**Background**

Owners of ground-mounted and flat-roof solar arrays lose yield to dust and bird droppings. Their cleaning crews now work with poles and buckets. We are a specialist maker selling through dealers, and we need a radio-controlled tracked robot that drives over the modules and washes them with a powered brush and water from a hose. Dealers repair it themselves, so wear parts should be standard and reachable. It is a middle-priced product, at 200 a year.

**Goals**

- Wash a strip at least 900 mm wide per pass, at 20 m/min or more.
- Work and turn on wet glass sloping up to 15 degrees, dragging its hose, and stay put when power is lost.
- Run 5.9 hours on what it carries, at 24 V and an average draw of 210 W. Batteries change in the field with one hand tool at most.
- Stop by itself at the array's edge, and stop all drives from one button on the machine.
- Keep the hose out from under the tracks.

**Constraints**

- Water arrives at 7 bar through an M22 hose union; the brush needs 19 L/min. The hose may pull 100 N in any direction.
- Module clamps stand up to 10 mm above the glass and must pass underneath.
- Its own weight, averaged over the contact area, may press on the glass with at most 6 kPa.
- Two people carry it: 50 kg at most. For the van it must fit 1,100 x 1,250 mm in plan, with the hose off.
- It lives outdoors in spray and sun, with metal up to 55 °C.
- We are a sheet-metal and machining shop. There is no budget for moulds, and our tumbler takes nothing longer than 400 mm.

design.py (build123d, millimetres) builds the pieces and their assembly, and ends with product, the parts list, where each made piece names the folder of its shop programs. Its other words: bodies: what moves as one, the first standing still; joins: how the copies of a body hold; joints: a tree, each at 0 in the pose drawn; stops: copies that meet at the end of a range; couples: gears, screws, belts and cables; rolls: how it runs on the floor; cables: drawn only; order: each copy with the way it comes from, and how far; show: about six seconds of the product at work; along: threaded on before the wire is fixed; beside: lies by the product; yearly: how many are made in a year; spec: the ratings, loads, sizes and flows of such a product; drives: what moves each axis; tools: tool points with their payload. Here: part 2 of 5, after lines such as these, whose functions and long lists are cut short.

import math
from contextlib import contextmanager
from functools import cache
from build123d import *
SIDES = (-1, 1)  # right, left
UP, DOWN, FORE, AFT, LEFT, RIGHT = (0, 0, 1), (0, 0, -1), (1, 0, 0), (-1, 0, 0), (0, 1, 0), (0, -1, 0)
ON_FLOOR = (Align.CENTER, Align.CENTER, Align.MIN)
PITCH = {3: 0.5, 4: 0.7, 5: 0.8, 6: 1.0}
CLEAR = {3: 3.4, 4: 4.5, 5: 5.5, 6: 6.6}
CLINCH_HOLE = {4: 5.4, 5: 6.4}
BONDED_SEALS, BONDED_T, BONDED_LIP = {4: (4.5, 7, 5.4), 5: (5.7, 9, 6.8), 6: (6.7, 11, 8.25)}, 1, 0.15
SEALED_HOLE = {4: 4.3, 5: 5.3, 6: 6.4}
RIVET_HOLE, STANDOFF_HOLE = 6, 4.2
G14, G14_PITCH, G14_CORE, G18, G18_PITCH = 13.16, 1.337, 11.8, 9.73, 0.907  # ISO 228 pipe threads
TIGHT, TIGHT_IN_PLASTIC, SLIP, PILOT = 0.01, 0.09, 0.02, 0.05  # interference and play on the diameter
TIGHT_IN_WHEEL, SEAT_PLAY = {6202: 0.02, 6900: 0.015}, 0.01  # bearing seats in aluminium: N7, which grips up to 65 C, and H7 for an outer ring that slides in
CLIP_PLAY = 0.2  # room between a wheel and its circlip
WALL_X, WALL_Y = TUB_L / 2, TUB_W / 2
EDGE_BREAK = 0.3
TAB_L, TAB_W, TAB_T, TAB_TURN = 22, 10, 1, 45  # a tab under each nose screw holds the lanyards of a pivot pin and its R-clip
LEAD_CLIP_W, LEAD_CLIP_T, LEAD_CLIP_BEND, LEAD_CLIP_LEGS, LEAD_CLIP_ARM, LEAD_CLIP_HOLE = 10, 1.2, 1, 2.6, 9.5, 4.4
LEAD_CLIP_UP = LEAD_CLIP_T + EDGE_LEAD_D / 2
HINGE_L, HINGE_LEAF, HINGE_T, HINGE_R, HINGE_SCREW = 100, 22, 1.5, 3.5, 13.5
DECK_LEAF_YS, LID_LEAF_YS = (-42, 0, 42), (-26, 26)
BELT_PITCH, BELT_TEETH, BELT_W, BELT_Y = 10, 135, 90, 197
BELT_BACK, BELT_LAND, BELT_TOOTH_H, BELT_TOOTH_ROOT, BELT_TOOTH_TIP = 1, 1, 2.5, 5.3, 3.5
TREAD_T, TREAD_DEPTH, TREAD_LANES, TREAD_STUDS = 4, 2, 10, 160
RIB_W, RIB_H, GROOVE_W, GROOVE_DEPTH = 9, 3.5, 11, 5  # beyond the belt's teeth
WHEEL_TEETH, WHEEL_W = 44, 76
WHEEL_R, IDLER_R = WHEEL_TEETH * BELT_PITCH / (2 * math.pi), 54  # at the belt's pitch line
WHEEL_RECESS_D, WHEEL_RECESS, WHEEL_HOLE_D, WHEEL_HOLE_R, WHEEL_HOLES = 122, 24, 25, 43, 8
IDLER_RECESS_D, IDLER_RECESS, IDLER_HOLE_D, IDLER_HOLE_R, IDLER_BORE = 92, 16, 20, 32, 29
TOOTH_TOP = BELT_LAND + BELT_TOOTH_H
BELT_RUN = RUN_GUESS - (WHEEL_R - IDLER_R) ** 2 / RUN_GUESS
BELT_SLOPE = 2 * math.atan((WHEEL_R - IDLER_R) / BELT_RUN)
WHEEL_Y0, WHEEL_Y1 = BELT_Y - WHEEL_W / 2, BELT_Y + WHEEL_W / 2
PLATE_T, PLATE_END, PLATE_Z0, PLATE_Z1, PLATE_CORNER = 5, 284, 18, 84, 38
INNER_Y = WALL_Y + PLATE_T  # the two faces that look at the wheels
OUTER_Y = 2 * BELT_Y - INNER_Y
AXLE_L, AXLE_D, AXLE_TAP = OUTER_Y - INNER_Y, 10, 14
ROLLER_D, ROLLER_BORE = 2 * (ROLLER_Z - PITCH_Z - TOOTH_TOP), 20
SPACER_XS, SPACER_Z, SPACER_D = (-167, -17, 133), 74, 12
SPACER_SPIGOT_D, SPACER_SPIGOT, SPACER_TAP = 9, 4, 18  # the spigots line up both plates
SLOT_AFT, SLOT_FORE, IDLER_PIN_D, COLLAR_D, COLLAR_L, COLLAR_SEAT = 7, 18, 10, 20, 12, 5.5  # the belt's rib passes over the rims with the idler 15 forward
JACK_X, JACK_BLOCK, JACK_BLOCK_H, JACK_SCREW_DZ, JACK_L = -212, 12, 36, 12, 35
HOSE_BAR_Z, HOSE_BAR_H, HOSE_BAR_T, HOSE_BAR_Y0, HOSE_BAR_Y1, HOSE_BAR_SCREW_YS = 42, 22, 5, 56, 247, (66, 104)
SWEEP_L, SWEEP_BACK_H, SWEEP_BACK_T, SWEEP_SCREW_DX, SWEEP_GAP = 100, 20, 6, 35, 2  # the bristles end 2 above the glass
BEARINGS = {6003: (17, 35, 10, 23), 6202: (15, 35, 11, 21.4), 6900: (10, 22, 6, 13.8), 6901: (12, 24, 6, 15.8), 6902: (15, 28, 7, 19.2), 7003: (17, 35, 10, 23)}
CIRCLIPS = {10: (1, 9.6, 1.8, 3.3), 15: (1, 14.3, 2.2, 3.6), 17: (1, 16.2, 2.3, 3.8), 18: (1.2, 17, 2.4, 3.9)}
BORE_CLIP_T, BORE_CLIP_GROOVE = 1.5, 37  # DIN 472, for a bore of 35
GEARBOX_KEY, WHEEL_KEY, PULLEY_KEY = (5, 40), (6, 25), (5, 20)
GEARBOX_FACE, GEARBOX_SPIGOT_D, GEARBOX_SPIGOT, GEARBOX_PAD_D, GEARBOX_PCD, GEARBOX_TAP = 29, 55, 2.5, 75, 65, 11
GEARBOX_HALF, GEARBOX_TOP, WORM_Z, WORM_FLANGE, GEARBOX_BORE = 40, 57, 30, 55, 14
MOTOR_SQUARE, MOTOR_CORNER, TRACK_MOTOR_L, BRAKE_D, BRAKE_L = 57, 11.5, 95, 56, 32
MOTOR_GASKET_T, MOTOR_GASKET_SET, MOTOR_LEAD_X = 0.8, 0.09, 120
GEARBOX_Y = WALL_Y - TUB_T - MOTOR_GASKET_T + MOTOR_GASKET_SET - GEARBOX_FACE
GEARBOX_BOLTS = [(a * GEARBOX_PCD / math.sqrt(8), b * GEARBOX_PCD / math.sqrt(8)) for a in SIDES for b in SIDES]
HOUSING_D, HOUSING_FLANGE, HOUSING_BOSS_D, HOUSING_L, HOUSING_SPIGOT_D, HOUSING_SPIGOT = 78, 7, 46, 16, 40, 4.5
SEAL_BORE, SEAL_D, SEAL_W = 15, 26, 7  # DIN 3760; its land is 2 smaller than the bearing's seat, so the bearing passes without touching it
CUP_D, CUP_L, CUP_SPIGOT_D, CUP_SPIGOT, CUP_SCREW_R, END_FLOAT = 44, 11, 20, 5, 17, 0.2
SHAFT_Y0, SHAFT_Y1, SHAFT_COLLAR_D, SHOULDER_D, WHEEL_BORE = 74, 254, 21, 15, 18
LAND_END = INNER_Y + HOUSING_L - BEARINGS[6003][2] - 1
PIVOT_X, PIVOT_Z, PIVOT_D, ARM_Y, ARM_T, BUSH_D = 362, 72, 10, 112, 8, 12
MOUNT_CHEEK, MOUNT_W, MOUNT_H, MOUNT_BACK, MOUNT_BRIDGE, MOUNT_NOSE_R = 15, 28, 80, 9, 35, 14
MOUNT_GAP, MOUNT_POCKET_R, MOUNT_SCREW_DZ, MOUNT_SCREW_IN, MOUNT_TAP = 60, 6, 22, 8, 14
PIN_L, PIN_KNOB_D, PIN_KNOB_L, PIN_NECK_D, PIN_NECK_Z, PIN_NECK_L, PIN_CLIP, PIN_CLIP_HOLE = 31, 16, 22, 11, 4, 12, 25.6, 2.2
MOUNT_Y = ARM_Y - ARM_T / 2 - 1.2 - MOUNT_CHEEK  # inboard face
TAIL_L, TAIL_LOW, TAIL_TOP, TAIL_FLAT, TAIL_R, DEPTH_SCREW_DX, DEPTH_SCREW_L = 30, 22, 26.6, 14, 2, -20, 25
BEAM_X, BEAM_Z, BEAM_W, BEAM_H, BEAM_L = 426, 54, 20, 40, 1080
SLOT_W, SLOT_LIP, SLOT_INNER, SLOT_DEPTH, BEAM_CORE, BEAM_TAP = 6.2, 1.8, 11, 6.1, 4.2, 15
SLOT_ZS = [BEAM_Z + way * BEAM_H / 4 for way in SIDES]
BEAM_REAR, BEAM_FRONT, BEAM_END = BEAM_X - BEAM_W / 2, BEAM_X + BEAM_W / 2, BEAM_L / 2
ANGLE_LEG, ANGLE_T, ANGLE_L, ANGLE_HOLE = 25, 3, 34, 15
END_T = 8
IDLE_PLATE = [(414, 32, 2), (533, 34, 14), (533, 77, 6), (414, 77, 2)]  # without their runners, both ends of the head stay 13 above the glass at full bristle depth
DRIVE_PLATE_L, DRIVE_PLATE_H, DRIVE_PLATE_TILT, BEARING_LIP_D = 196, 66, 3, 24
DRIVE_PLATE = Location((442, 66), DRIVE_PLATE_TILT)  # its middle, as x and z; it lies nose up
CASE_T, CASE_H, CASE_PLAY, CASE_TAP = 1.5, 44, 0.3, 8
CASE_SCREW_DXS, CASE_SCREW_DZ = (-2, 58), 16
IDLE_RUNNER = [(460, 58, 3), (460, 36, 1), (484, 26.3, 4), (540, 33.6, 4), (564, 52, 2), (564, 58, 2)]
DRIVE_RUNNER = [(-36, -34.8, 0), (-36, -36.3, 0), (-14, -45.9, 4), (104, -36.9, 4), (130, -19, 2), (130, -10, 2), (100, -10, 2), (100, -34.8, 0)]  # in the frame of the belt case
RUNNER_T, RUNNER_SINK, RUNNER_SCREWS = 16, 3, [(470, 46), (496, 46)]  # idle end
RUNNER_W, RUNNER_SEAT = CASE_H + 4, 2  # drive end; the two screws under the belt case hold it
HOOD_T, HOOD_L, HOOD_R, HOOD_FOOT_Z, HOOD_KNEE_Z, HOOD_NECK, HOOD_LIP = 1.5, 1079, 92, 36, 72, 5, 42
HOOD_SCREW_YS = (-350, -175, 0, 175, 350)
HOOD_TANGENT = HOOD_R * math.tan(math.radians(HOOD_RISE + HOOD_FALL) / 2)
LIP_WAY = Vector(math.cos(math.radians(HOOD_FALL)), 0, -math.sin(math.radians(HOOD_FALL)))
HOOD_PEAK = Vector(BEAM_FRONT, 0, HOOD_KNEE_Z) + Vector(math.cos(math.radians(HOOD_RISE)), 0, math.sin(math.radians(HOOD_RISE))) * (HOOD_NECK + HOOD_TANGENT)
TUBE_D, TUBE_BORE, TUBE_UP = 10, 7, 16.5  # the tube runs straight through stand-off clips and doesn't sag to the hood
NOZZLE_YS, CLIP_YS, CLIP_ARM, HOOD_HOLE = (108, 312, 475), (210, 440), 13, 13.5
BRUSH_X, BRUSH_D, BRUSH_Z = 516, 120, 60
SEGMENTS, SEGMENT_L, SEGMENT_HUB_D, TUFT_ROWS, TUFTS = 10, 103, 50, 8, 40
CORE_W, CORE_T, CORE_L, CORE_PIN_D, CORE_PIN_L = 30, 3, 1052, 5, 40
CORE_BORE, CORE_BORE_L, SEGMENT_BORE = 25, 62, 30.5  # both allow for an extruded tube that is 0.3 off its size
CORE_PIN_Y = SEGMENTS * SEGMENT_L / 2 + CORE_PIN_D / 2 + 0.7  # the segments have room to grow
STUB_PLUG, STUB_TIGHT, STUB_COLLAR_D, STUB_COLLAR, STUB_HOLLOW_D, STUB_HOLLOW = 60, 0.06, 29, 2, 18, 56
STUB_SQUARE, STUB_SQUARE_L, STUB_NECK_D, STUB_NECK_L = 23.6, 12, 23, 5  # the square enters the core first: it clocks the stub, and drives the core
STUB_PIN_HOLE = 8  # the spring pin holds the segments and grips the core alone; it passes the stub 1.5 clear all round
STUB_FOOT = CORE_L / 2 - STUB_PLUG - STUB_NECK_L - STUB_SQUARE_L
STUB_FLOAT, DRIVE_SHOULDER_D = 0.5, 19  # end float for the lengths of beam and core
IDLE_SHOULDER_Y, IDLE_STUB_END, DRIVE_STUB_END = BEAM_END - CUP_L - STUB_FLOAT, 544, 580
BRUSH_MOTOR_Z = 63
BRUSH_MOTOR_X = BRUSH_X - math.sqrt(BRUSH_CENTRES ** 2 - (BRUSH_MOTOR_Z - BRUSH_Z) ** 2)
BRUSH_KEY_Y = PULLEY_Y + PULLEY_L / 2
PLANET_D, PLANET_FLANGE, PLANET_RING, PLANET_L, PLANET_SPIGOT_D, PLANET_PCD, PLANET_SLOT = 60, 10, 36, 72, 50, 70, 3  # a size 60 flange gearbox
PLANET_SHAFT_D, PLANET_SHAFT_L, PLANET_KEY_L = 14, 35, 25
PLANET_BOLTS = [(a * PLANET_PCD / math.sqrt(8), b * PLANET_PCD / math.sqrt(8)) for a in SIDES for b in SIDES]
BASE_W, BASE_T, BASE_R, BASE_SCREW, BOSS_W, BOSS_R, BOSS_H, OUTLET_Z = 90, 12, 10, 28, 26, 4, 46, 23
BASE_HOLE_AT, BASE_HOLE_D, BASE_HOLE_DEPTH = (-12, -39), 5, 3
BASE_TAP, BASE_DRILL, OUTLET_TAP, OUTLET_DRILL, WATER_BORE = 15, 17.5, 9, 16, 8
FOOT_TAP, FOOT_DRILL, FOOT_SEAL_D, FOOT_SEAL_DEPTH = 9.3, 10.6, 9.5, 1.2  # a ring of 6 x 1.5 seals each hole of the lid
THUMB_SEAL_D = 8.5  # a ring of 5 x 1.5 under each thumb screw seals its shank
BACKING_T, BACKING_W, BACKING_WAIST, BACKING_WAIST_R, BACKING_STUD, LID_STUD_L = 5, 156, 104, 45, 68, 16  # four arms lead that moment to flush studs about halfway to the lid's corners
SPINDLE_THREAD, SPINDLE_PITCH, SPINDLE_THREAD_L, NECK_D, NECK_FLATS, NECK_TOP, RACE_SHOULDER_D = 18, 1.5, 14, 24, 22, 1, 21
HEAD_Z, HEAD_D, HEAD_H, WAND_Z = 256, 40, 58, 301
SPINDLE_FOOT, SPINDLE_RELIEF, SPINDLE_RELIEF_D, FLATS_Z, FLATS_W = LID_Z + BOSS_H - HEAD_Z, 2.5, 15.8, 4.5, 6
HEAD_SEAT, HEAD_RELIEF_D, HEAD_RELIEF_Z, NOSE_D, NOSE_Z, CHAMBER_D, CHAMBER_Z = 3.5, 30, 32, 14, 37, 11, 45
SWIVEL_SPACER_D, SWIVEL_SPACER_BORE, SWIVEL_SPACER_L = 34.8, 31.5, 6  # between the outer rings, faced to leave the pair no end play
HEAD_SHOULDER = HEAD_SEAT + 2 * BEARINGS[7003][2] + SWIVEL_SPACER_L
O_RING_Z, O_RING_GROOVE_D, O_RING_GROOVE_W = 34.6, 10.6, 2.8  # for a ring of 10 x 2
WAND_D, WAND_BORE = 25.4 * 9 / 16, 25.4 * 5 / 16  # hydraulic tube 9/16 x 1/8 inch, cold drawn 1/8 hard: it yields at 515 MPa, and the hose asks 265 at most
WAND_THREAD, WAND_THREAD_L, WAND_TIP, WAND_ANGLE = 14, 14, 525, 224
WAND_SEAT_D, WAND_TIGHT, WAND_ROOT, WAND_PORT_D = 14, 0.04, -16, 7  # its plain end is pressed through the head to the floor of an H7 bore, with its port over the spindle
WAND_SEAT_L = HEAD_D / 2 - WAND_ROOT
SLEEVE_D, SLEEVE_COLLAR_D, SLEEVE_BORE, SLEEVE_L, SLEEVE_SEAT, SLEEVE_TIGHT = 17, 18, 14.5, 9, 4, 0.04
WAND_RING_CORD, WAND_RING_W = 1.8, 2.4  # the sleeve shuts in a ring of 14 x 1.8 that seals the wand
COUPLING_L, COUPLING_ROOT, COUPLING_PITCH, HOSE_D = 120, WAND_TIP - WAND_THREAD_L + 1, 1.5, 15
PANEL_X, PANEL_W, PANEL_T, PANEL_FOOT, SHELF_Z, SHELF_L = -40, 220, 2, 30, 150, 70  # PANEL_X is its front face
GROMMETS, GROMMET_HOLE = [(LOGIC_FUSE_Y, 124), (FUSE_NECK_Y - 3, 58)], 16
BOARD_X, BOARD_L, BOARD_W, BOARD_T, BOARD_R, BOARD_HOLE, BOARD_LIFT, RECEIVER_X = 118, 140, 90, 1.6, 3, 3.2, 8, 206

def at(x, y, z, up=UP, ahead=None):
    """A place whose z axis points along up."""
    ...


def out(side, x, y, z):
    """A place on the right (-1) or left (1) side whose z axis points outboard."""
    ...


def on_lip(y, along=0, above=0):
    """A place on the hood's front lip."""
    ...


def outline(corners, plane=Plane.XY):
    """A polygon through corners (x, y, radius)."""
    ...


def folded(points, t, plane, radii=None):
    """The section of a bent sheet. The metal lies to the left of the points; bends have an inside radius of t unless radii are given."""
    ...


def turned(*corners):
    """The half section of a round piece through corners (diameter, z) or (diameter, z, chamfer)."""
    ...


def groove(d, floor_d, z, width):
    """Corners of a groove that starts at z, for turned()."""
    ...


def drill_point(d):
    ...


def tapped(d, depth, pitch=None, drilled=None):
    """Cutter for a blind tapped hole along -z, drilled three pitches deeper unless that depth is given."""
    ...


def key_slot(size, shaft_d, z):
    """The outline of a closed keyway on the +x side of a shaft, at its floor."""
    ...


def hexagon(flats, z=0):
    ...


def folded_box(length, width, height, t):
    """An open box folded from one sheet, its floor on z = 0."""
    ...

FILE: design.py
def running_wheel(d, bearing, bore, recess=0, recess_d=0):
    """A smooth wheel with a groove for the belt's rib and a bearing seat in each end, at the floor of its recess if it has one."""
    seat, width = BEARINGS[bearing][1] - TIGHT_IN_WHEEL[bearing], BEARINGS[bearing][2]
    guide = groove(d, d - 2 * GROOVE_DEPTH, (WHEEL_W - GROOVE_W) / 2, GROOVE_W)
    end = [(bore, recess + width), (seat, recess + width), (seat, recess, 0.5), *([(recess_d, recess), (recess_d, 0)] if recess else []), (d, 0, 1)]
    return turned(*end, *guide, *[(across, WHEEL_W - z, *bevel) for across, z, *bevel in end[::-1]])


def make_idler():
    with BuildPart() as idler:
        revolve(running_wheel(2 * (IDLER_R - TOOTH_TOP), 6202, IDLER_BORE, IDLER_RECESS, IDLER_RECESS_D), Axis.Z)
        with PolarLocations(IDLER_HOLE_R, WHEEL_HOLES):
            Hole(IDLER_HOLE_D / 2)
    return idler.part


def make_roller():
    with BuildPart() as roller:
        revolve(running_wheel(ROLLER_D, 6900, ROLLER_BORE), Axis.Z)
    return roller.part


def cross_rod(tap, *corners):
    """A rod between the track plates through these corners, tapped M6 in both ends."""
    z0, z1 = corners[0][1], corners[-1][1]
    with BuildPart() as rod:
        revolve(turned((0, z0), *corners, (0, z1)), Axis.Z)
        with Locations(at(0, 0, z0, DOWN), at(0, 0, z1)):
            add(tapped(6, tap), mode=Mode.SUBTRACT)
    return rod.part


def make_plate_spacer():
    spigot = SPACER_SPIGOT_D - PILOT
    return cross_rod(SPACER_TAP, (spigot, -SPACER_SPIGOT, 0.4), (spigot, 0), (SPACER_D, 0, 0.3), (SPACER_D, AXLE_L, 0.3), (spigot, AXLE_L), (spigot, AXLE_L + SPACER_SPIGOT, 0.4))


def make_roller_axle():
    d, (t, floor) = AXLE_D - SLIP, CIRCLIPS[AXLE_D][:2]
    return cross_rod(AXLE_TAP, (d, 0, 0.5), *groove(d, floor, WHEEL_Y0 - INNER_Y - CLIP_PLAY - t - 0.1, t + 0.1), *groove(d, floor, WHEEL_Y1 - INNER_Y + CLIP_PLAY, t + 0.1), (d, AXLE_L, 0.5))


def make_idler_axle():
    bore, pin, shoulder = BEARINGS[6202][0], PLATE_T - 0.5, WHEEL_Y0 + IDLER_RECESS - INNER_Y
    d, (t, floor) = bore - SLIP, CIRCLIPS[bore][:2]
    with BuildPart() as axle:
        revolve(turned((0, -pin), (IDLER_PIN_D, -pin, 0.5), (IDLER_PIN_D, 0), (COLLAR_D, 0, 0.5), (COLLAR_D, shoulder, 0.5), (d, shoulder), *groove(d, floor, WHEEL_Y1 - IDLER_RECESS - INNER_Y + 2 * CLIP_PLAY, t + 0.1),
                       (d, AXLE_L, 0.5), (IDLER_PIN_D, AXLE_L), (IDLER_PIN_D, AXLE_L + pin, 0.5), (0, AXLE_L + pin)), Axis.Z)
        with Locations((0, 0, AXLE_L + pin)):
            add(tapped(6, AXLE_TAP + 2), mode=Mode.SUBTRACT)
        with Locations(at(0, 0, JACK_BLOCK / 2, FORE)):  # M5 for the draw screw
            Hole(5 / 2, COLLAR_D)
    return axle.part


def make_axle_collar():
    with BuildPart() as collar:
        revolve(turned((CLEAR[6], 0), (COLLAR_D, 0, 0.5), (COLLAR_D, COLLAR_L, 1), (11, COLLAR_L), (11, COLLAR_SEAT), (CLEAR[6], COLLAR_SEAT)), Axis.Z)
    return collar.part


def tension_block(screw_hole):
    with BuildPart() as block:
        Box(JACK_BLOCK, JACK_BLOCK_H, JACK_BLOCK, align=ON_FLOOR)
        with GridLocations(0, 2 * JACK_SCREW_DZ, 1, 2):
            Hole(CLEAR[4] / 2)
        with Locations(at(0, 0, JACK_BLOCK / 2, FORE)):
            Hole(screw_hole / 2)
    return block.part


def make_jack_block():
    """Tapped M5: its screw pushes the outer end of the idler's axle aft."""
    return tension_block(5)


def make_draw_block():
    """Its screw draws the inner end of the idler's axle aft."""
    return tension_block(CLEAR[5])


def make_drive_shaft():
    """Its z is the distance from the robot's middle plane."""
    seat, journal = BEARINGS[6003][0] + TIGHT, BEARINGS[6901][0] + TIGHT
    step, collar, hub0, hub1, shoulder = WALL_Y - 0.5, INNER_Y + HOUSING_L, WHEEL_Y0 + WHEEL_RECESS, WHEEL_Y1 - WHEEL_RECESS + 2 * CLIP_PLAY, OUTER_Y - CUP_L - END_FLOAT
    t, floor = CIRCLIPS[WHEEL_BORE][:2]
    slip, hub = GEARBOX_BORE - SLIP, WHEEL_BORE - SLIP
    with BuildPart() as shaft:
        revolve(turned((0, SHAFT_Y0), (slip, SHAFT_Y0, 1), (slip, step - 0.5), (SEAL_BORE, step + 1), (SEAL_BORE, LAND_END), (seat, LAND_END, 0.5), (seat, collar), (SHAFT_COLLAR_D, collar, 0.5), (SHAFT_COLLAR_D, hub0, 0.5), (hub, hub0),
                       *groove(hub, floor, hub1, t + 0.1), (hub, WHEEL_Y1, 1), (SHOULDER_D, WHEEL_Y1), (SHOULDER_D, shoulder), (journal, shoulder), (journal, SHAFT_Y1, 0.5), (0, SHAFT_Y1)), Axis.Z)
        extrude(key_slot(GEARBOX_KEY, GEARBOX_BORE, GEARBOX_Y), 5, mode=Mode.SUBTRACT)
        extrude(key_slot(WHEEL_KEY, WHEEL_BORE, BELT_Y), 5, mode=Mode.SUBTRACT)
    return shaft.part


def make_bearing_housing():
    """Holds the shaft seal and the 6003 bearing; z = 0 lies on the inner plate."""
    seat, spigot = BEARINGS[6003][1] - TIGHT, HOUSING_SPIGOT_D - PILOT
    web0, web1, web_d = SEAL_W - HOUSING_SPIGOT, HOUSING_L - BEARINGS[6003][2], SEAL_D - 3
    with BuildPart() as housing:
        revolve(turned((SEAL_D, -HOUSING_SPIGOT, 0.5), (spigot, -HOUSING_SPIGOT, 0.5), (spigot, 0), (HOUSING_D, 0, 0.5), (HOUSING_D, HOUSING_FLANGE, 0.5), (HOUSING_BOSS_D, HOUSING_FLANGE),
                       (HOUSING_BOSS_D, HOUSING_L, 0.5), (seat, HOUSING_L, 0.5), (seat, web1), (seat - 6, web1), (seat - 6, web1 - 0.5), (web_d, web1 - 0.5), (web_d, web0), (SEAL_D, web0)), Axis.Z)
        with Locations(*GEARBOX_BOLTS):
            Hole(SEALED_HOLE[6] / 2)
    return housing.part


def make_bearing_cup():
    """Held on the inside of a plate by a spigot and one screw, it slides over the 6901 bearing of a drive shaft or of the brush's idle end."""
    bore, outside, width, _ = BEARINGS[6901]
    seat, spigot, floor = outside + SEAT_PLAY, CUP_SPIGOT_D - PILOT, width - CUP_L
    with BuildPart() as cup:
        revolve(turned((seat, -CUP_L, 0.5), (CUP_D, -CUP_L, 0.5), (CUP_D, 0, 0.5), (spigot, 0), (spigot, CUP_SPIGOT, 0.5), (bore + 2, CUP_SPIGOT), (bore + 2, floor + 2), (outside - 5, floor + 2), (outside - 5, floor), (seat, floor)), Axis.Z)
        with Locations((-CUP_SCREW_R, 0)):
            Hole(5 / 2)
    return cup.part


# ---------------------------------------------------------------- brush head

def make_head_mount():
    """The pin's axis is z. The arm's tail swings between two bridges; turned over, it serves the other side."""
    back, half = WALL_X - PIVOT_X, MOUNT_H / 2
    with BuildPart() as mount:
        with BuildSketch():
            with BuildLine():
                Polyline((back + MOUNT_BRIDGE, half), (back, half), (back, -half), (back + MOUNT_BRIDGE, -half))
                nose = CenterArc((0, 0), MOUNT_NOSE_R, -40, 80)
                Line((back + MOUNT_BRIDGE, -half), nose @ 0)
                Line(nose @ 1, (back + MOUNT_BRIDGE, half))
            make_face()
        extrude(amount=MOUNT_W)
        with Locations((back + MOUNT_BACK, 0, MOUNT_CHEEK)):
            add(mount_pocket(), mode=Mode.SUBTRACT)
        Hole(PIVOT_D / 2)
        with Locations(*[at(DEPTH_SCREW_DX, way * half, ARM_Y - MOUNT_Y, LEFT) for way in SIDES]):
            Hole(6 / 2, half - MOUNT_GAP / 2)
        with Locations(*[at(back, way * MOUNT_SCREW_DZ, MOUNT_SCREW_IN, AFT) for way in SIDES]):
            add(tapped(6, MOUNT_TAP), mode=Mode.SUBTRACT)
    return mount.part


def mount_pocket():
    with BuildPart() as pocket:
        extrude(outline([(0, -MOUNT_GAP / 2, MOUNT_POCKET_R), (MOUNT_H, -MOUNT_GAP / 2, 0), (MOUNT_H, MOUNT_GAP / 2, 0), (0, MOUNT_GAP / 2, MOUNT_POCKET_R)]), MOUNT_W)
    return pocket.part


def make_pivot_pin():
    """Its shoulder lies on z = 0. It is drawn by its knob once the R-clip is out."""
    d = PIVOT_D - 2 * SLIP
    with BuildPart() as pin:
        revolve(turned((0, -PIN_L), (d, -PIN_L, 1.5), (d, 0), (PIN_KNOB_D, 0, 0.5), *groove(PIN_KNOB_D, PIN_NECK_D, PIN_NECK_Z, PIN_NECK_L), (PIN_KNOB_D, PIN_KNOB_L, 1), (0, PIN_KNOB_L)), Axis.Z)
        with Locations(at(0, 0, -PIN_CLIP, FORE)):
            Hole(PIN_CLIP_HOLE / 2, PIVOT_D)
    return pin.part


def make_head_arm():
    """Lies flat about its pivot."""
    nose, low = BEAM_REAR - PIVOT_X, BEAM_Z - PIVOT_Z
    with BuildPart() as arm:
        extrude(outline([(-TAIL_L, -TAIL_LOW, TAIL_R), (TAIL_FLAT - TAIL_L, -TAIL_LOW, 0), (nose - ANGLE_LEG, low - BEAM_H / 2, 10), (nose, low - BEAM_H / 2, 1), (nose, low + BEAM_H / 2 + 4, 1),
                         (TAIL_FLAT - TAIL_L, TAIL_TOP, 10), (-TAIL_L, TAIL_TOP, TAIL_R)]), ARM_T)
        Hole(BUSH_D / 2)
        with Locations(*[(nose - ANGLE_HOLE, z - PIVOT_Z) for z in SLOT_ZS]):
            Hole(CLEAR[5] / 2)
    return arm.part


def make_angle_bracket():
    """Its heel is the z axis, its legs lie along +x and +y."""
    with BuildPart() as angle:
        extrude(outline([(0, 0, 0), (ANGLE_LEG, 0, 0), (ANGLE_LEG, ANGLE_T, 0), (ANGLE_T, ANGLE_T, 0), (ANGLE_T, ANGLE_LEG, 0), (0, ANGLE_LEG, 0)]), ANGLE_L / 2, both=True)
        with Locations(*[place for z in SLOT_ZS for place in (at(ANGLE_HOLE, 0, z - BEAM_Z, LEFT), at(0, ANGLE_HOLE, z - BEAM_Z, FORE))]):
            Hole(CLEAR[5] / 2, ANGLE_T)
    return angle.part


def beam_section():
    """The 20 x 40 profile: six slots, two screw ports and a void between them."""
    taper = SLOT_INNER / 2 - SLOT_W / 2 + 0.3
    half = [(SLOT_W / 2, 1), (SLOT_W / 2, -SLOT_LIP), (SLOT_INNER / 2, -SLOT_LIP), (SLOT_INNER / 2, taper - SLOT_DEPTH), (SLOT_INNER / 2 - taper, -SLOT_DEPTH)]
    slot = outline([(x, y, 0) for x, y in half[::-1] + [(-x, y) for x, y in half]])
    void = [(2.6, -6), (8.2, -0.4), (8.2, 0.4), (2.6, 6)]
    with BuildSketch() as section:
        RectangleRounded(BEAM_W, BEAM_H, 1.5)
        with Locations(Location((0, BEAM_H / 2), 0), Location((0, -BEAM_H / 2), 180), *[Location((side * BEAM_W / 2, z - BEAM_Z), -90 * side) for side in SIDES for z in SLOT_ZS]):
            add(slot, mode=Mode.SUBTRACT)
        Polygon(*void, *[(-x, y) for x, y in void[::-1]], align=None, mode=Mode.SUBTRACT)
        with Locations(*[(0, z - BEAM_Z) for z in SLOT_ZS]):
            Circle(BEAM_CORE / 2, mode=Mode.SUBTRACT)
    return section.sketch


def make_beam():
    with BuildPart() as beam:
        extrude(beam_section(), BEAM_END, both=True)
        with Locations(*[(0, z - BEAM_Z, end * BEAM_END) for z in SLOT_ZS for end in SIDES]):
            Hole(5 / 2, BEAM_TAP)
    return beam.part


def rolled_hood():
    """The hood with its edges as cut."""
    tip = HOOD_PEAK + LIP_WAY * (HOOD_TANGENT + HOOD_LIP)
    with BuildPart() as hood:
        extrude(folded([(tip.X, tip.Z), (HOOD_PEAK.X, HOOD_PEAK.Z), (BEAM_FRONT, HOOD_KNEE_Z), (BEAM_FRONT, HOOD_FOOT_Z)], HOOD_T, Plane.XZ, [HOOD_R - HOOD_T, HOOD_T]), HOOD_L / 2, both=True)
        with Locations(*[at(BEAM_FRONT, y, z, FORE) for y, z in HOOD_SCREWS + END_ANGLE_SCREWS]):
            Hole(CLEAR[5] / 2, HOOD_T)
        with Locations(*[on_lip(side * y) for y in NOZZLE_YS for side in SIDES]):
            Hole(HOOD_HOLE / 2, HOOD_T)
        with Locations(*[on_lip(side * y, -CLIP_ARM) for y in CLIP_YS for side in SIDES]):
            Hole(CLEAR[4] / 2, HOOD_T)
    return hood.part


def make_hood():
    """Stands on the product's origin."""
    with BuildPart() as hood:
        add(rolled_hood())
        ends, rims = hood.faces().sort_by(Axis.Y), hood.faces().filter_by(lambda face: abs(face.area - HOOD_L * HOOD_T) < 1)
        chamfer([edge for face in (ends[0], ends[-1], *rims) for edge in face.edges() if abs(edge.length - HOOD_T) > 0.01], EDGE_BREAK)
    return hood.part


HOOD_SCREWS = [(y, SLOT_ZS[1]) for y in HOOD_SCREW_YS]
END_ANGLE_SCREWS = [(side * (BEAM_END - ANGLE_HOLE), z) for side in SIDES for z in SLOT_ZS]
END_ANGLE_X = BEAM_FRONT + HOOD_T + ANGLE_HOLE
END_PLATE_HOLES = [(x, z) for x in (BEAM_X, END_ANGLE_X) for z in SLOT_ZS]
IDLE_PLATE_HOLES = END_PLATE_HOLES + [(BRUSH_X, BRUSH_Z - CUP_SCREW_R)]
MOTOR_SEAT, BRUSH_SEAT, *DRIVE_PLATE_HOLES = [(DRIVE_PLATE.inverse() * Pos(x, z, END_T)).position for x, z in [(BRUSH_MOTOR_X, BRUSH_MOTOR_Z), (BRUSH_X, BRUSH_Z), *END_PLATE_HOLES]]
CASE_SCREWS = [at(x, way * DRIVE_PLATE_H / 2, 0, (0, way, 0)) for x in CASE_SCREW_DXS for way in SIDES] + [at(-DRIVE_PLATE_L / 2, way * CASE_SCREW_DZ, 0, AFT) for way in SIDES]


def make_idle_end_plate():
    """Lies flat, with the product's x and z as its x and y."""
    with BuildPart() as plate:
        extrude(outline(IDLE_PLATE), END_T)
        with Locations(*IDLE_PLATE_HOLES):
            Hole(CLEAR[5] / 2)
        with Locations((BRUSH_X, BRUSH_Z)):
            Hole(CUP_SPIGOT_D / 2)
        with Locations(*RUNNER_SCREWS):
            Hole(5 / 2)
    return plate.part


def make_drive_end_plate():
    """Lies flat about its middle, inner face up. It holds the brush's 6902 bearing close to the pulley; the gear motor slides in its slots to tighten the belt."""
    seat, width = BEARINGS[6902][1] + SEAT_PLAY, BEARINGS[6902][2]
    with BuildPart() as plate:
        with BuildSketch():
            RectangleRounded(DRIVE_PLATE_L, DRIVE_PLATE_H, 1)
            with Locations((MOTOR_SEAT.X, MOTOR_SEAT.Y)):
                SlotCenterToCenter(PLANET_SLOT, PLANET_SPIGOT_D + 0.3, mode=Mode.SUBTRACT)
                with Locations(*PLANET_BOLTS):
                    SlotCenterToCenter(PLANET_SLOT, 6, mode=Mode.SUBTRACT)
        extrude(amount=END_T)
        with Locations(*DRIVE_PLATE_HOLES):
            Hole(CLEAR[5] / 2)
        with Locations(BRUSH_SEAT):
            Hole(BEARING_LIP_D / 2)
            CounterSinkHole(seat / 2, seat / 2 + 0.5, width, 90)
        with Locations(*[Pos(0, 0, END_T / 2) * place for place in CASE_SCREWS]):
            add(tapped(3, CASE_TAP), mode=Mode.SUBTRACT)
    return plate.part


def make_belt_case():
    """Its outer face lies on z = 0, its skirts pass over the edge of the end plate."""
    grown = 2 * (CASE_T + CASE_PLAY)
    with BuildPart() as case:
        add(folded_box(DRIVE_PLATE_L + grown, DRIVE_PLATE_H + grown, CASE_H, CASE_T))
        with Locations(*[Pos(0, 0, CASE_H - END_T / 2) * place for place in CASE_SCREWS]):
            Hole(CLEAR[3] / 2, grown)
    return case.part


def make_idle_runner():
    """Lies flat, with the product's x and z as its x and y. It cups the lower front corner of the idle end plate."""
    with BuildPart() as runner:
        extrude(outline(IDLE_RUNNER), RUNNER_T)
        extrude(outline(IDLE_PLATE), END_T, mode=Mode.SUBTRACT)
        with Locations(*[(x, z, RUNNER_T) for x, z in RUNNER_SCREWS]):
            CounterBoreHole(CLEAR[5] / 2, 5.5, RUNNER_SINK, RUNNER_T)
        with Locations((BRUSH_X, BRUSH_Z - CUP_SCREW_R)):  # room for the head of the brush cup's screw
            Hole(6)
    return runner.part


def make_drive_runner():
    """Shares the belt case's frame and lies under the case and ahead of it."""
    with BuildPart() as runner:
        extrude(outline(DRIVE_RUNNER), RUNNER_W)
        with Locations(*[Pos(0, 0, CASE_H - END_T / 2) * place * Pos(0, 0, CASE_T + CASE_PLAY + RUNNER_SEAT) for place in CASE_SCREWS[0:3:2]]):
            Hole(CLEAR[3] / 2, END_T)
            Cylinder(6.6 / 2, 12, align=ON_FLOOR, mode=Mode.SUBTRACT)
    return runner.part


def make_brush_core():
    with BuildPart() as core:
        with BuildSketch():
            Rectangle(CORE_W, CORE_W)
            Rectangle(CORE_W - 2 * CORE_T, CORE_W - 2 * CORE_T, mode=Mode.SUBTRACT)
        extrude(amount=CORE_L / 2, both=True)
        with Locations(at(0, 0, -CORE_L / 2, DOWN), at(0, 0, CORE_L / 2)):  # round seats for the stubs
            CounterSinkHole(CORE_BORE / 2, CORE_BORE / 2 + 0.3, CORE_BORE_L, 90)
        with Locations(*[at(0, 0, end * CORE_PIN_Y, FORE) for end in SIDES]):
            Hole(CORE_PIN_D / 2, CORE_W)
    return core.part


def stub_shaft(*journal):
    """A hollow plug with a square nose, pressed into the brush core up to its collar, with a journal through these corners. Its z is the distance from the robot's middle plane."""
    plug, end, neck = CORE_BORE + STUB_TIGHT, CORE_L / 2, CORE_L / 2 - STUB_PLUG
    hollow = [(0, STUB_FOOT + STUB_HOLLOW + drill_point(STUB_HOLLOW_D)), (STUB_HOLLOW_D, STUB_FOOT + STUB_HOLLOW), (STUB_HOLLOW_D, STUB_FOOT)]
    nose = [(STUB_COLLAR_D, STUB_FOOT, 3.5), (STUB_COLLAR_D, STUB_FOOT + STUB_SQUARE_L), (STUB_NECK_D, neck - 1), (STUB_NECK_D, neck)]
    with BuildPart() as stub:
        revolve(turned(*hollow, *nose, (plug, neck + 2), (plug, end), (STUB_COLLAR_D, end), (STUB_COLLAR_D, end + STUB_COLLAR, 0.5), (journal[0][0], end + STUB_COLLAR), *journal, (0, journal[-1][1])), Axis.Z)
        with BuildSketch(Plane.XY.offset(STUB_FOOT)):
            Circle(CORE_W)
            Rectangle(STUB_SQUARE, STUB_SQUARE, mode=Mode.SUBTRACT)
        extrude(amount=neck - STUB_FOOT, mode=Mode.SUBTRACT)
        with Locations(at(0, 0, CORE_PIN_Y, FORE)):
            Hole(STUB_PIN_HOLE / 2, plug)
    return stub.part


def make_idle_stub():
    seat = BEARINGS[6901][0] + TIGHT
    return stub_shaft((SHOULDER_D, IDLE_SHOULDER_Y), (seat, IDLE_SHOULDER_Y), (seat, IDLE_STUB_END, 0.5))


def make_drive_stub():
    seat, step, slip = BEARINGS[6902][0] + TIGHT, BEAM_END + END_T, PLANET_SHAFT_D - SLIP
    with BuildPart() as stub:
        add(stub_shaft((DRIVE_SHOULDER_D, BEAM_END), (seat, BEAM_END), (seat, step), (slip, step + 2), (slip, DRIVE_STUB_END, 0.5)))
        extrude(key_slot(PULLEY_KEY, PLANET_SHAFT_D, BRUSH_KEY_Y), 5, mode=Mode.SUBTRACT)
    return stub.part


# ---------------------------------------------------------------- swivel

THUMB_SCREWS, FOOT_SCREWS = [[(end * BASE_SCREW, side * BASE_SCREW) for side in SIDES] for end in SIDES]
BACKING_STUDS = [(end * BACKING_STUD, side * BACKING_STUD) for end in SIDES for side in SIDES]


def make_backing_plate():
    with BuildPart() as plate:
        with BuildSketch():
            RectangleRounded(BACKING_W, BACKING_W, BASE_R)
            with PolarLocations(BACKING_WAIST / 2 + BACKING_WAIST_R, 4):
                Circle(BACKING_WAIST_R, mode=Mode.SUBTRACT)
        extrude(amount=BACKING_T)
        with Locations(*BACKING_STUDS):
            Hole(CLEAR[4] / 2)
        with Locations(*THUMB_SCREWS):
            Hole(5 / 2)
        with Locations(*FOOT_SCREWS):
            Hole(CLEAR[5] / 2)
    return plate.part


def make_swivel_base():
    """Two thumb screws hold its rear corners, two screws from under the lid its front corners."""
    with BuildPart() as base:
        with BuildSketch():
            RectangleRounded(BASE_W, BASE_W, BASE_R)
        extrude(amount=BASE_T)
        with BuildSketch():
            RectangleRounded(BOSS_W, BOSS_W, BOSS_R)
        extrude(amount=BOSS_H)
        with Locations(*THUMB_SCREWS):
            Hole(CLEAR[5] / 2)
        with Locations(*FOOT_SCREWS):
            Hole(5 / 2, FOOT_TAP)
            Hole((5 - PITCH[5]) / 2, FOOT_DRILL)
        with Locations(*THUMB_SCREWS, *FOOT_SCREWS):
            Hole(FOOT_SEAL_D / 2, FOOT_SEAL_DEPTH)
        with Locations(*[(x, y, BASE_T) for x, y in THUMB_SCREWS]):
            Hole(THUMB_SEAL_D / 2, FOOT_SEAL_DEPTH)
        with Locations((*BASE_HOLE_AT, BASE_T)):
            Hole(BASE_HOLE_D / 2, BASE_HOLE_DEPTH)
        with Locations((0, 0, BOSS_H)):
            Hole(SPINDLE_THREAD / 2, BASE_TAP)
            Hole((SPINDLE_THREAD - SPINDLE_PITCH) / 2, BASE_DRILL)
            Hole(WATER_BORE / 2, BOSS_H - OUTLET_Z)
        with Locations(at(BOSS_W / 2, 0, OUTLET_Z, FORE)):  # G1/4 port
            add(tapped(G14, OUTLET_TAP, G14 - G14_CORE, OUTLET_DRILL), mode=Mode.SUBTRACT)
    return base.part


def make_swivel_spindle():
    """Its z = 0 lies at the underside of the swivel head. It is screwed into the base with thread sealant."""
    bore = BEARINGS[7003][0]
    d, (t, floor) = bore + TIGHT, CIRCLIPS[bore][:2]
    foot, clip, nose = SPINDLE_FOOT, HEAD_SHOULDER, NOSE_D - 0.1
    with BuildPart() as spindle:
        revolve(turned((WATER_BORE - 1, foot - SPINDLE_THREAD_L), (SPINDLE_THREAD, foot - SPINDLE_THREAD_L, 1), (SPINDLE_THREAD, foot - SPINDLE_RELIEF), (SPINDLE_RELIEF_D, foot - SPINDLE_RELIEF), (SPINDLE_RELIEF_D, foot),
                       (NECK_D, foot), (NECK_D, NECK_TOP), (RACE_SHOULDER_D, NECK_TOP), (RACE_SHOULDER_D, HEAD_SEAT), (d, HEAD_SEAT),
                       *groove(d, floor, clip - 0.1, t + 0.1), (d, HEAD_RELIEF_Z - 0.3, 0.3), (nose, HEAD_RELIEF_Z - 0.3), *groove(nose, O_RING_GROOVE_D, O_RING_Z - O_RING_GROOVE_W / 2, O_RING_GROOVE_W),
                       (nose, NOSE_Z, 0.5), (WATER_BORE - 1, NOSE_Z)), Axis.Z)
        with Locations(*[(side * (NECK_FLATS / 2 + 2), 0, foot + FLATS_Z) for side in SIDES]):
            Box(4, NECK_D, FLATS_W, mode=Mode.SUBTRACT)
    return spindle.part


def make_swivel_spacer():
    with BuildPart() as spacer:
        revolve(turned((SWIVEL_SPACER_BORE, 0, 0.3), (SWIVEL_SPACER_D, 0, 0.3), (SWIVEL_SPACER_D, SWIVEL_SPACER_L, 0.3), (SWIVEL_SPACER_BORE, SWIVEL_SPACER_L, 0.3)), Axis.Z)
    return spacer.part


def make_swivel_head():
    seat, shoulder = BEARINGS[7003][1] + SEAT_PLAY, HEAD_SHOULDER
    clip = groove(seat, BORE_CLIP_GROOVE, HEAD_SEAT - BORE_CLIP_T - 0.1, BORE_CLIP_T + 0.1)
    with BuildPart() as head:
        revolve(turned((seat, 0, 0.5), (HEAD_D, 0, 1), (HEAD_D, HEAD_H, 1), (0, HEAD_H), (0, CHAMBER_Z + drill_point(CHAMBER_D)), (CHAMBER_D, CHAMBER_Z), (CHAMBER_D, NOSE_Z + 0.5), (NOSE_D, NOSE_Z + 0.5),
                       (NOSE_D, HEAD_RELIEF_Z, 0.8), (HEAD_RELIEF_D, HEAD_RELIEF_Z), (HEAD_RELIEF_D, shoulder), (seat, shoulder), *clip[::-1]), Axis.Z)
        with Locations(at(HEAD_D / 2, 0, WAND_Z - HEAD_Z, FORE)):  # the seat of sleeve and O-ring, and behind it the wand's
            CounterBoreHole(WAND_SEAT_D / 2, SLEEVE_D / 2, SLEEVE_SEAT + WAND_RING_W, WAND_SEAT_L)
    return head.part


def make_wand_sleeve():
    d, step = SLEEVE_D + SLEEVE_TIGHT, SLEEVE_SEAT + 0.5
    with BuildPart() as sleeve:
        revolve(turned((SLEEVE_BORE, 0, 0.3), (d, 0, 0.5), (d, step), (SLEEVE_COLLAR_D, step + 0.5), (SLEEVE_COLLAR_D, SLEEVE_L, 0.5), (SLEEVE_BORE, SLEEVE_L, 0.3)), Axis.Z)
    return sleeve.part

def make_wand():
    """A tube, ground at its root and threaded M14 x 1.5 for the hose coupling. The water leaves by a port on -x."""
    length, seat = WAND_TIP - WAND_ROOT, WAND_SEAT_D + WAND_TIGHT
    run_out = length - WAND_THREAD_L - 2 * COUPLING_PITCH
    with BuildPart() as wand:
        revolve(turned((WAND_BORE, 0), (seat - 1, 0), (seat, 1.5), (seat, WAND_SEAT_L), (WAND_D, WAND_SEAT_L), (WAND_D, run_out), (WAND_THREAD, run_out + 0.5), (WAND_THREAD, length, 1), (WAND_BORE, length)), Axis.Z)
        with Locations(at(0, 0, -WAND_ROOT, AFT)):
            Cylinder(WAND_PORT_D / 2, WAND_D, align=ON_FLOOR, mode=Mode.SUBTRACT)
    return wand.part


# ---------------------------------------------------------------- bought parts: fasteners and bearings

SOCKET_KEY = {3: 2, 4: 2.5, 5: 3, 6: 4}
NUT_SIZES = {4: (7, 3.2, 5), 5: (8, 4.7, 6.2), 6: (10, 5.2, 7)}  # flats, height, height with a nylon ring
PANEL_NUTS = {6: (0.75, 8, 2), 12: (1.5, 15, 2.8), 20: (1, 24, 3)}  # pitch, flats, height


@cache
def make_button_screw(d, length):  # ISO 7380
    head, height = {3: 5.7, 4: 7.6, 5: 9.5, 6: 10.5}[d] / 2, 0.55 * d
    with BuildPart() as screw:
        with BuildSketch(Plane.XZ):
            with BuildLine():
                Polyline((0.4 * head, height), (0, height), (0, -length), (0.38 * d, -length), (d / 2, 0.12 * d - length), (d / 2, 0), (head, 0), (head, 0.15 * height))
                ThreePointArc((head, 0.15 * height), (0.75 * head, 0.65 * height), (0.4 * head, height))
            make_face()
        revolve(axis=Axis.Z)
        extrude(hexagon(SOCKET_KEY[d], 0.3 * height), height, mode=Mode.SUBTRACT)
    return screw.part


def make_flange_screw(length):  # ISO 7380-2 M6
    with BuildPart() as screw:
        add(make_button_screw(6, length))
        Cylinder(13.6 / 2, 0.9, align=ON_FLOOR)
    return screw.part


@cache
def make_cap_screw(d, length):  # ISO 4762
    head = 1.5 * d + 1
    with BuildPart() as screw:
        revolve(turned((0, -length), (d, -length, 0.6), (d, 0), (head, 0), (head, d, 0.5), (0, d)), Axis.Z)
        extrude(hexagon(d - 1, 0.45 * d), d, mode=Mode.SUBTRACT)
    return screw.part


def make_hex_bolt(d, length):  # ISO 4017
    with BuildPart() as bolt:
        revolve(turned((0, -length), (d, -length, 0.6), (d, 0), (0, 0)), Axis.Z)
        extrude(hexagon(NUT_SIZES[d][0]), {5: 3.5, 6: 4}[d])
    return bolt.part


def make_thumb_screw():  # DIN 464 M5 x 20
    with BuildPart() as screw:
        revolve(turned((0, -20), (5, -20, 0.6), (5, 0), (10, 0), (10, 7.5), (20, 7.5, 0.5), (20, 11.5, 0.5), (0, 11.5)), Axis.Z)
    return screw.part


def make_plain_nut(d, flats, height):
    with BuildPart() as nut:
        extrude(hexagon(flats), height)
        Hole(d / 2)
    return nut.part


def make_lock_nut(d):  # ISO 10511
    flats, height, whole = NUT_SIZES[d]
    with BuildPart() as nut:
        extrude(hexagon(flats), height)
        Cylinder(0.47 * flats, whole, align=ON_FLOOR)
        Hole(d / 2)
    return nut.part


def make_clinch_nut(d):
    body = {4: 7.9, 5: 8.7}[d]
    with BuildPart() as nut:
        revolve(turned((d, -0.9), (CLINCH_HOLE[d], -0.9), (CLINCH_HOLE[d], 0), (body, 0), (body, 2), (d, 2)), Axis.Z)
    return nut.part


def make_rivet_nut():  # M4, flat head, closed end, as set
    with BuildPart() as nut:
        revolve(turned((0, -13), (5.9, -13, 0.4), (5.9, 0), (9, 0), (9, 1, 0.7), (4.7, 1), (4.7, -3.5), (4, -3.5), (4, -11), (0, -11)), Axis.Z)
    return nut.part


def make_ring(outside, bore, height):  # washers and spacers
    with BuildPart() as ring:
        Cylinder(outside / 2, height, align=ON_FLOOR)
        Hole(bore / 2)
    return ring.part


def make_seal_ring(d):
    """The steel of a bonded seal."""
    _, outside, web = BONDED_SEALS[d]
    return make_ring(outside, web, BONDED_T)


def make_seal_lip(d):
    """The rubber of a bonded seal. It stands proud of the steel, and head and wall press it flat."""
    bore, _, web = BONDED_SEALS[d]
    half = [(bore, 0.3 * BONDED_T), (bore + (web - bore) / 4, -BONDED_LIP), ((bore + web) / 2, -BONDED_LIP), (web, 0)]
    with BuildPart() as lip:
        revolve(turned(*half, *[(across, BONDED_T - z) for across, z in half[::-1]]), Axis.Z)
    return lip.part


def make_stud(d, length=12):
    with BuildPart() as stud:
        revolve(turned((0, 0), (d, 0), (d, length, 0.12 * d), (0, length)), Axis.Z)
    return stud.part


def make_board_standoff():
    with BuildPart() as standoff:
        Cylinder(STANDOFF_HOLE / 2, BOARD_LIFT, align=ON_FLOOR)
        Hole(3 / 2)
    return standoff.part


def make_hex_post(d, length, depth):
    with BuildPart() as post:
        extrude(hexagon(NUT_SIZES[d][0]), length)
        with Locations((0, 0, 0), (0, 0, length)):
            Hole(d / 2, depth)
    return post.part


def make_slot_nut():
    """M5, for a slot of 6; its shoulders lie on z = 0 and the slot runs along y."""
    half = [(3, -3.6, 0), (5, -1.6, 0), (5, 0, 0), (2.9, 0, 0), (2.9, 1, 0)]
    with BuildPart() as nut:
        extrude(outline(half + [(-x, z, 0) for x, z, _ in half[::-1]], Plane.XZ), 5, both=True)
        Hole(5 / 2)
    return nut.part


def make_inner_ring(size):
    bore, _, width, ring = BEARINGS[size]
    with BuildPart() as inner:
        revolve(turned((bore, 0), (ring, 0), (ring, width), (bore, width)), Axis.Z)
    return inner.part


def make_outer_ring(size, thrust=False):
    """With its balls and both seals. That of an angular contact bearing takes thrust on its wide face, the upper one."""
    _, outside, width, ring = BEARINGS[size]
    land = outside - 0.3 * (outside - ring)
    back = outside - 0.5 * (outside - ring) if thrust else land
    with BuildPart() as outer:
        revolve(turned((ring + 0.2, 0.3), (land, 0.3), (land, 0), (outside, 0), (outside, width), (back, width), (back, width - 0.3), (ring + 0.2, width - 0.3)), Axis.Z)
    return outer.part


def make_circlip(d):  # DIN 471
    t, floor, band, lug = CIRCLIPS[d]
    with BuildPart() as ring:
        with BuildSketch():
            with Locations((0, 0.2 * band)):
                Circle(floor / 2 + 0.8 * band)
            Rectangle(8.4, floor, align=(Align.CENTER, Align.MAX))
            Circle(floor / 2 + lug, mode=Mode.INTERSECT)
            Circle(floor / 2, mode=Mode.SUBTRACT)
            Rectangle(2.4, 2 * floor, align=(Align.CENTER, Align.MAX), mode=Mode.SUBTRACT)
            with Locations(*[(side * 2.7, -floor / 2 - lug / 2 + 0.7) for side in SIDES]):
                Circle(0.7, mode=Mode.SUBTRACT)
        extrude(amount=t)
    return ring.part


def make_bore_circlip():  # DIN 472
    with BuildPart() as ring:
        with BuildSketch():
            Circle(BORE_CLIP_GROOVE / 2)
            with Locations((0, -0.6)):
                Circle(BORE_CLIP_GROOVE / 2 - 2.8, mode=Mode.SUBTRACT)
            Rectangle(5.4, BORE_CLIP_GROOVE, align=(Align.CENTER, Align.MAX), mode=Mode.SUBTRACT)
        extrude(amount=BORE_CLIP_T)
    return ring.part


def make_key(width, length):  # DIN 6885 A
    with BuildPart() as key:
        with BuildSketch():
            SlotOverall(length, width)
        extrude(amount=width)
    return key.part


def make_shaft_seal():  # DIN 3760
    d = SEAL_BORE
    with BuildPart() as seal:
        revolve(turned((d + 3, 0), (SEAL_D + 0.2, 0, 0.4), (SEAL_D + 0.2, SEAL_W, 0.4), (SEAL_D - 3, SEAL_W), (SEAL_D - 3, 2), (d + 4, 2), (d + 5, 6.5), (d + 3, 6.5), (d - 0.2, 5), (d + 2.8, 2)), Axis.Z)
    return seal.part


def make_o_ring(middle_d, cord):
    with BuildPart() as ring:
        Torus(middle_d / 2, cord / 2)
    return ring.part


def make_motor_gasket():
    with BuildPart() as gasket:
        with BuildSketch():
            Circle(GEARBOX_PAD_D / 2)
            Circle(GEARBOX_SPIGOT_D / 2, mode=Mode.SUBTRACT)
            with Locations(*GEARBOX_BOLTS):
                Circle(6.2 / 2, mode=Mode.SUBTRACT)
        extrude(amount=MOTOR_GASKET_T)
    return gasket.part


def make_pivot_bush():
    with BuildPart() as bush:
        revolve(turned((PIVOT_D + 0.05, -ARM_T), (BUSH_D + TIGHT_IN_PLASTIC, -ARM_T, 0.5), (BUSH_D + TIGHT_IN_PLASTIC, 0), (18, 0), (18, 1), (PIVOT_D + 0.05, 1)), Axis.Z)
    return bush.part


def make_r_clip():  # DIN 11024, for a pin along z
    wire, length = 2, 41
    grip, loop, bend, y = (PIVOT_D + wire) / 2 + 0.05, 2.4 * wire, 2 * wire, 3.2 * wire
    x = math.sqrt((grip + bend) ** 2 - y ** 2)
    back = -x - math.sqrt((bend + loop) ** 2 - (y - loop) ** 2)
    f, g, tip = loop / (loop + bend), grip / (grip + bend), length + back - loop - wire / 2
    with BuildPart() as clip:
        with BuildLine() as path:
            arc = Line((tip, 0), (back, 0))
            for end in ((back + f * (-x - back), loop + f * (y - loop)), (-g * x, g * y), (g * x, g * y), (x + 0.77 * bend, y - 0.64 * bend)):
                arc = TangentArc(arc @ 1, end, tangent=arc % 1)
        with BuildSketch(Plane((tip, 0, 0), z_dir=AFT)):
            Circle(wire / 2)
        sweep(path=path.line)
    return clip.part


def make_lanyard_tab():
    with BuildPart() as tab:
        with BuildSketch():
            SlotCenterPoint((TAB_L / 2, 0), (0, 0), TAB_W)
            Circle(5.3 / 2, mode=Mode.SUBTRACT)
            with Locations((TAB_L, 0)):
                Circle(3 / 2, mode=Mode.SUBTRACT)
        extrude(amount=TAB_T)
    return tab.part


def make_spring_pin():  # ISO 8752
    d = CORE_PIN_D + 0.08  # it is 0.4 larger than its hole before it is driven in
    with BuildPart() as pin:
        revolve(turned((3, -CORE_PIN_L / 2), (d, -CORE_PIN_L / 2, 0.5), (d, CORE_PIN_L / 2, 0.5), (3, CORE_PIN_L / 2)), Axis.Z)
        Box(CORE_PIN_D, 0.8, CORE_PIN_L, align=(Align.MIN, Align.CENTER, Align.CENTER), mode=Mode.SUBTRACT)
    return pin.part


def make_hinge_leaf(on_deck):
    """The hinge's axis is y. The deck leaf lies along +x and carries the pin, the lid leaf stands along +z."""
    knuckle = HINGE_L / 5
    own, other = ((-2, 0, 2), (-1, 1)) if on_deck else ((-1, 1), (-2, 0, 2))
    seat = Plane.XY.offset(-HINGE_R) if on_deck else Plane((-HINGE_R, 0, 0), x_dir=UP, z_dir=FORE)
    with BuildPart() as leaf:
        with BuildSketch(seat):
            Rectangle(HINGE_LEAF, HINGE_L, align=(Align.MIN, Align.CENTER))
            with Locations(*[(0, k * knuckle) for k in other]):
                Rectangle(2 * HINGE_R + 1, knuckle + 0.2, mode=Mode.SUBTRACT)
            with Locations(*[(HINGE_SCREW, y) for y in (DECK_LEAF_YS if on_deck else LID_LEAF_YS)]):
                Circle(CLEAR[4] / 2, mode=Mode.SUBTRACT)
        extrude(amount=HINGE_T)
        with Locations(*[at(0, k * knuckle, 0, LEFT) for k in own]):
            Cylinder(HINGE_R - 0.05, knuckle - 0.2)
        with Locations(at(0, 0, 0, LEFT)):
            Cylinder(1.75 if on_deck else 1.8, HINGE_L, mode=Mode.ADD if on_deck else Mode.SUBTRACT)
    return leaf.part


def make_clip(up):
    """A nylon loop that holds a tube or harness along y at this height, with its screw boss toward -x."""
    with BuildPart() as clip:
        with BuildSketch(Plane.XZ):
            with Locations((0, up)):
                Circle(TUBE_D / 2 + 1.5)
            Rectangle(CLIP_ARM + 5, up - TUBE_D / 2, align=(Align.MAX, Align.MIN))
            with Locations((0, up)):
                Circle(TUBE_D / 2, mode=Mode.SUBTRACT)
        extrude(amount=5, both=True)
        with Locations((-CLIP_ARM, 0)):
            Hole(CLEAR[4] / 2)
    return clip.part


def make_lead_clip():
    """A nylon P-clip that holds a lead along y. Its legs lie on z = 0 and point toward +x."""
    loop, bend, end = LEAD_CLIP_UP - LEAD_CLIP_T / 2, LEAD_CLIP_BEND + LEAD_CLIP_T / 2, LEAD_CLIP_ARM + LEAD_CLIP_W / 2
    lower, upper = LEAD_CLIP_T / 2, LEAD_CLIP_LEGS - LEAD_CLIP_T / 2
    fall = math.degrees(math.asin((LEAD_CLIP_UP - upper - bend) / (loop + bend)))
    neck = (loop + bend) * math.cos(math.radians(fall))
    with BuildPart() as clip:
        with BuildLine(Plane.XZ) as band:
            Line((end, lower), (0, lower))
            CenterArc((0, LEAD_CLIP_UP), loop, -90, -270 - fall)
            CenterArc((neck, upper + bend), bend, 180 - fall, 90 + fall)
            Line((neck, upper), (end, upper))
        with BuildSketch(Plane((end, 0, lower), x_dir=LEFT, z_dir=AFT)):
            Rectangle(LEAD_CLIP_W, LEAD_CLIP_T)
        sweep(path=band.line)
        with Locations((LEAD_CLIP_ARM, 0)):
            Hole(LEAD_CLIP_HOLE / 2)
        fillet(clip.edges().filter_by(Axis.Z).group_by(Axis.X)[-1], 4)
    return clip.part


def make_grommet():
    with BuildPart() as grommet:
        revolve(turned((12, -PANEL_T - 2), (20, -PANEL_T - 2, 1), *groove(20, GROMMET_HOLE, -PANEL_T, PANEL_T), (20, 2, 1), (12, 2)), Axis.Z)
    return grommet.part


# ---------------------------------------------------------------- bought parts: belts, brush and drives

def belt_point(s, h):
    """The point of the track that lies s along the pitch line, forward from under the drive wheel, and h outside it."""
    s %= BELT_PITCH * BELT_TEETH
    front, rear = WHEEL_R * (math.pi + BELT_SLOPE), IDLER_R * (math.pi - BELT_SLOPE)
    turn = min(s, front) / WHEEL_R + min(max(s - front - BELT_RUN, 0), rear) / IDLER_R
    if s < front + BELT_RUN:
        x, y, r, run = 0, 0, WHEEL_R + h, max(s - front, 0)
    else:
        x, y, r, run = -BELT_RUN, IDLER_R - WHEEL_R, IDLER_R + h, max(s - front - BELT_RUN - rear, 0)
    return x + r * math.sin(turn) + run * math.cos(turn), y - r * math.cos(turn) + run * math.sin(turn)


def belt_loop(h):
    """All that lies inside the line h outside the track's pitch line."""
    front, rear = WHEEL_R * (math.pi + BELT_SLOPE), IDLER_R * (math.pi - BELT_SLOPE)
    with BuildSketch() as loop:
        with BuildLine():
            fore = ThreePointArc(*[belt_point(front * k / 2, h) for k in range(3)])
            aft = ThreePointArc(*[belt_point(front + BELT_RUN + rear * k / 2, h) for k in range(3)])
            Line(fore @ 1, aft @ 0)
            Line(aft @ 1, fore @ 0)
        make_face()
    return loop.sketch.face()


def ring_of(points):
    return Wire.make_polygon([(x, y, 0) for x, y in points])


def make_track_belt():
    """The toothed body with its guide rib, about the drive wheel's axis."""
    tooth = [(-BELT_TOOTH_ROOT / 2, -BELT_LAND), (-BELT_TOOTH_TIP / 2, -TOOTH_TOP), (BELT_TOOTH_TIP / 2, -TOOTH_TOP), (BELT_TOOTH_ROOT / 2, -BELT_LAND)]
    teeth = ring_of(belt_point(k * BELT_PITCH + s, h) for k in range(BELT_TEETH) for s, h in tooth)
    with BuildPart() as belt:
        extrude(Face(belt_loop(BELT_BACK).outer_wire(), [teeth]), BELT_W / 2, dir=UP, both=True)
        extrude(Face(belt_loop(0).outer_wire(), [belt_loop(-TOOTH_TOP - RIB_H).outer_wire()]), RIB_W / 2, dir=UP, both=True)
    return belt.part


def make_track_tread():
    """The rough-top face: lanes of fine studs, each half a step from its neighbours."""
    step, lane = BELT_PITCH * BELT_TEETH / TREAD_STUDS / 2, BELT_W / TREAD_LANES
    inside = belt_loop(BELT_BACK).outer_wire()
    faces = [Face(ring_of(belt_point(k * step, BELT_BACK + TREAD_T - TREAD_DEPTH * ((k + odd) % 2)) for k in range(2 * TREAD_STUDS)), [inside]) for odd in (0, 1)]
    with BuildPart() as tread:
        extrude([Pos(0, 0, k * lane - BELT_W / 2) * faces[k % 2] for k in range(TREAD_LANES)], lane, dir=UP, clean=False)
    return tread.part


def make_brush_segment():
    """A sleeve with a square bore and staggered rows of nylon tufts."""
    root, tip, row = SEGMENT_HUB_D / 2 - 1, BRUSH_D / 2, SEGMENT_L / TUFT_ROWS
    tuft = [(root, -0.035), (tip, -0.022), (tip, 0.022), (root, 0.035)]
    star = lambda odd: Face(ring_of((r * math.cos(a), r * math.sin(a)) for k in range(TUFTS) for r, lean in tuft for a in [math.pi * (2 * k + odd) / TUFTS + lean]))
    with BuildPart() as segment:
        Cylinder(SEGMENT_HUB_D / 2, SEGMENT_L, align=ON_FLOOR)
        extrude([Pos(0, 0, (k + 0.15) * row) * star(k % 2) for k in range(TUFT_ROWS)], 0.7 * row, dir=UP)
        Box(SEGMENT_BORE, SEGMENT_BORE, SEGMENT_L, align=ON_FLOOR, mode=Mode.SUBTRACT)
    return segment.part


def make_strip_brush():
    """Its back lies on z = 0, its bristles point to +y."""
    root, tip = SWEEP_BACK_H / 2 - 2, HOSE_BAR_Z - SWEEP_GAP
    with BuildPart() as brush:
        with BuildSketch():
            RectangleRounded(SWEEP_L, SWEEP_BACK_H, 2)
            with GridLocations(2 * SWEEP_SCREW_DX, 0, 2, 1):
                Circle(CLEAR[4] / 2, mode=Mode.SUBTRACT)
        extrude(amount=SWEEP_BACK_T)
        with Locations((0, (root + tip) / 2, SWEEP_BACK_T / 2)):
            with GridLocations(6, 0, 16, 1):
                Box(4.5, tip - root, 3)
    return brush.part


def motor_section(plane):
    with BuildSketch(plane) as section:
        Rectangle(MOTOR_SQUARE, MOTOR_SQUARE)
        chamfer(section.vertices(), MOTOR_CORNER)
    return section.sketch


def make_worm_gearbox():
    """Its output axis is y; the worm lies above it and points to -x."""
    with BuildPart() as box:
        with BuildSketch(Plane.XZ):
            with Locations((0, (GEARBOX_TOP - GEARBOX_HALF) / 2)):
                RectangleRounded(2 * GEARBOX_HALF, GEARBOX_TOP + GEARBOX_HALF, 8)
        extrude(amount=GEARBOX_FACE - 2, both=True)
        with Locations(*[(x, 0, GEARBOX_TOP) for x in range(-24, 25, 8)]):  # cooling ribs
            Box(4, 2 * GEARBOX_FACE - 14, 8, mode=Mode.SUBTRACT)
        with Locations(at(-GEARBOX_HALF, 0, WORM_Z, AFT)):
            Cylinder(21, WORM_FLANGE - GEARBOX_HALF, align=ON_FLOOR)
        extrude(motor_section(Plane((-WORM_FLANGE, 0, WORM_Z), x_dir=LEFT, z_dir=FORE)), 7)
        with Locations(at(0, 0, 0, LEFT)):
            Cylinder(GEARBOX_PAD_D / 2, 2 * GEARBOX_FACE)
            Cylinder(GEARBOX_SPIGOT_D / 2, 2 * (GEARBOX_FACE + GEARBOX_SPIGOT))
            Hole(12.55)
            Cylinder(24.5, 16.2, mode=Mode.SUBTRACT)
        with Locations(*[out(side, x, GEARBOX_FACE, z) for side in SIDES for x, z in GEARBOX_BOLTS]):
            Hole(6 / 2, GEARBOX_TAP)
    return box.part
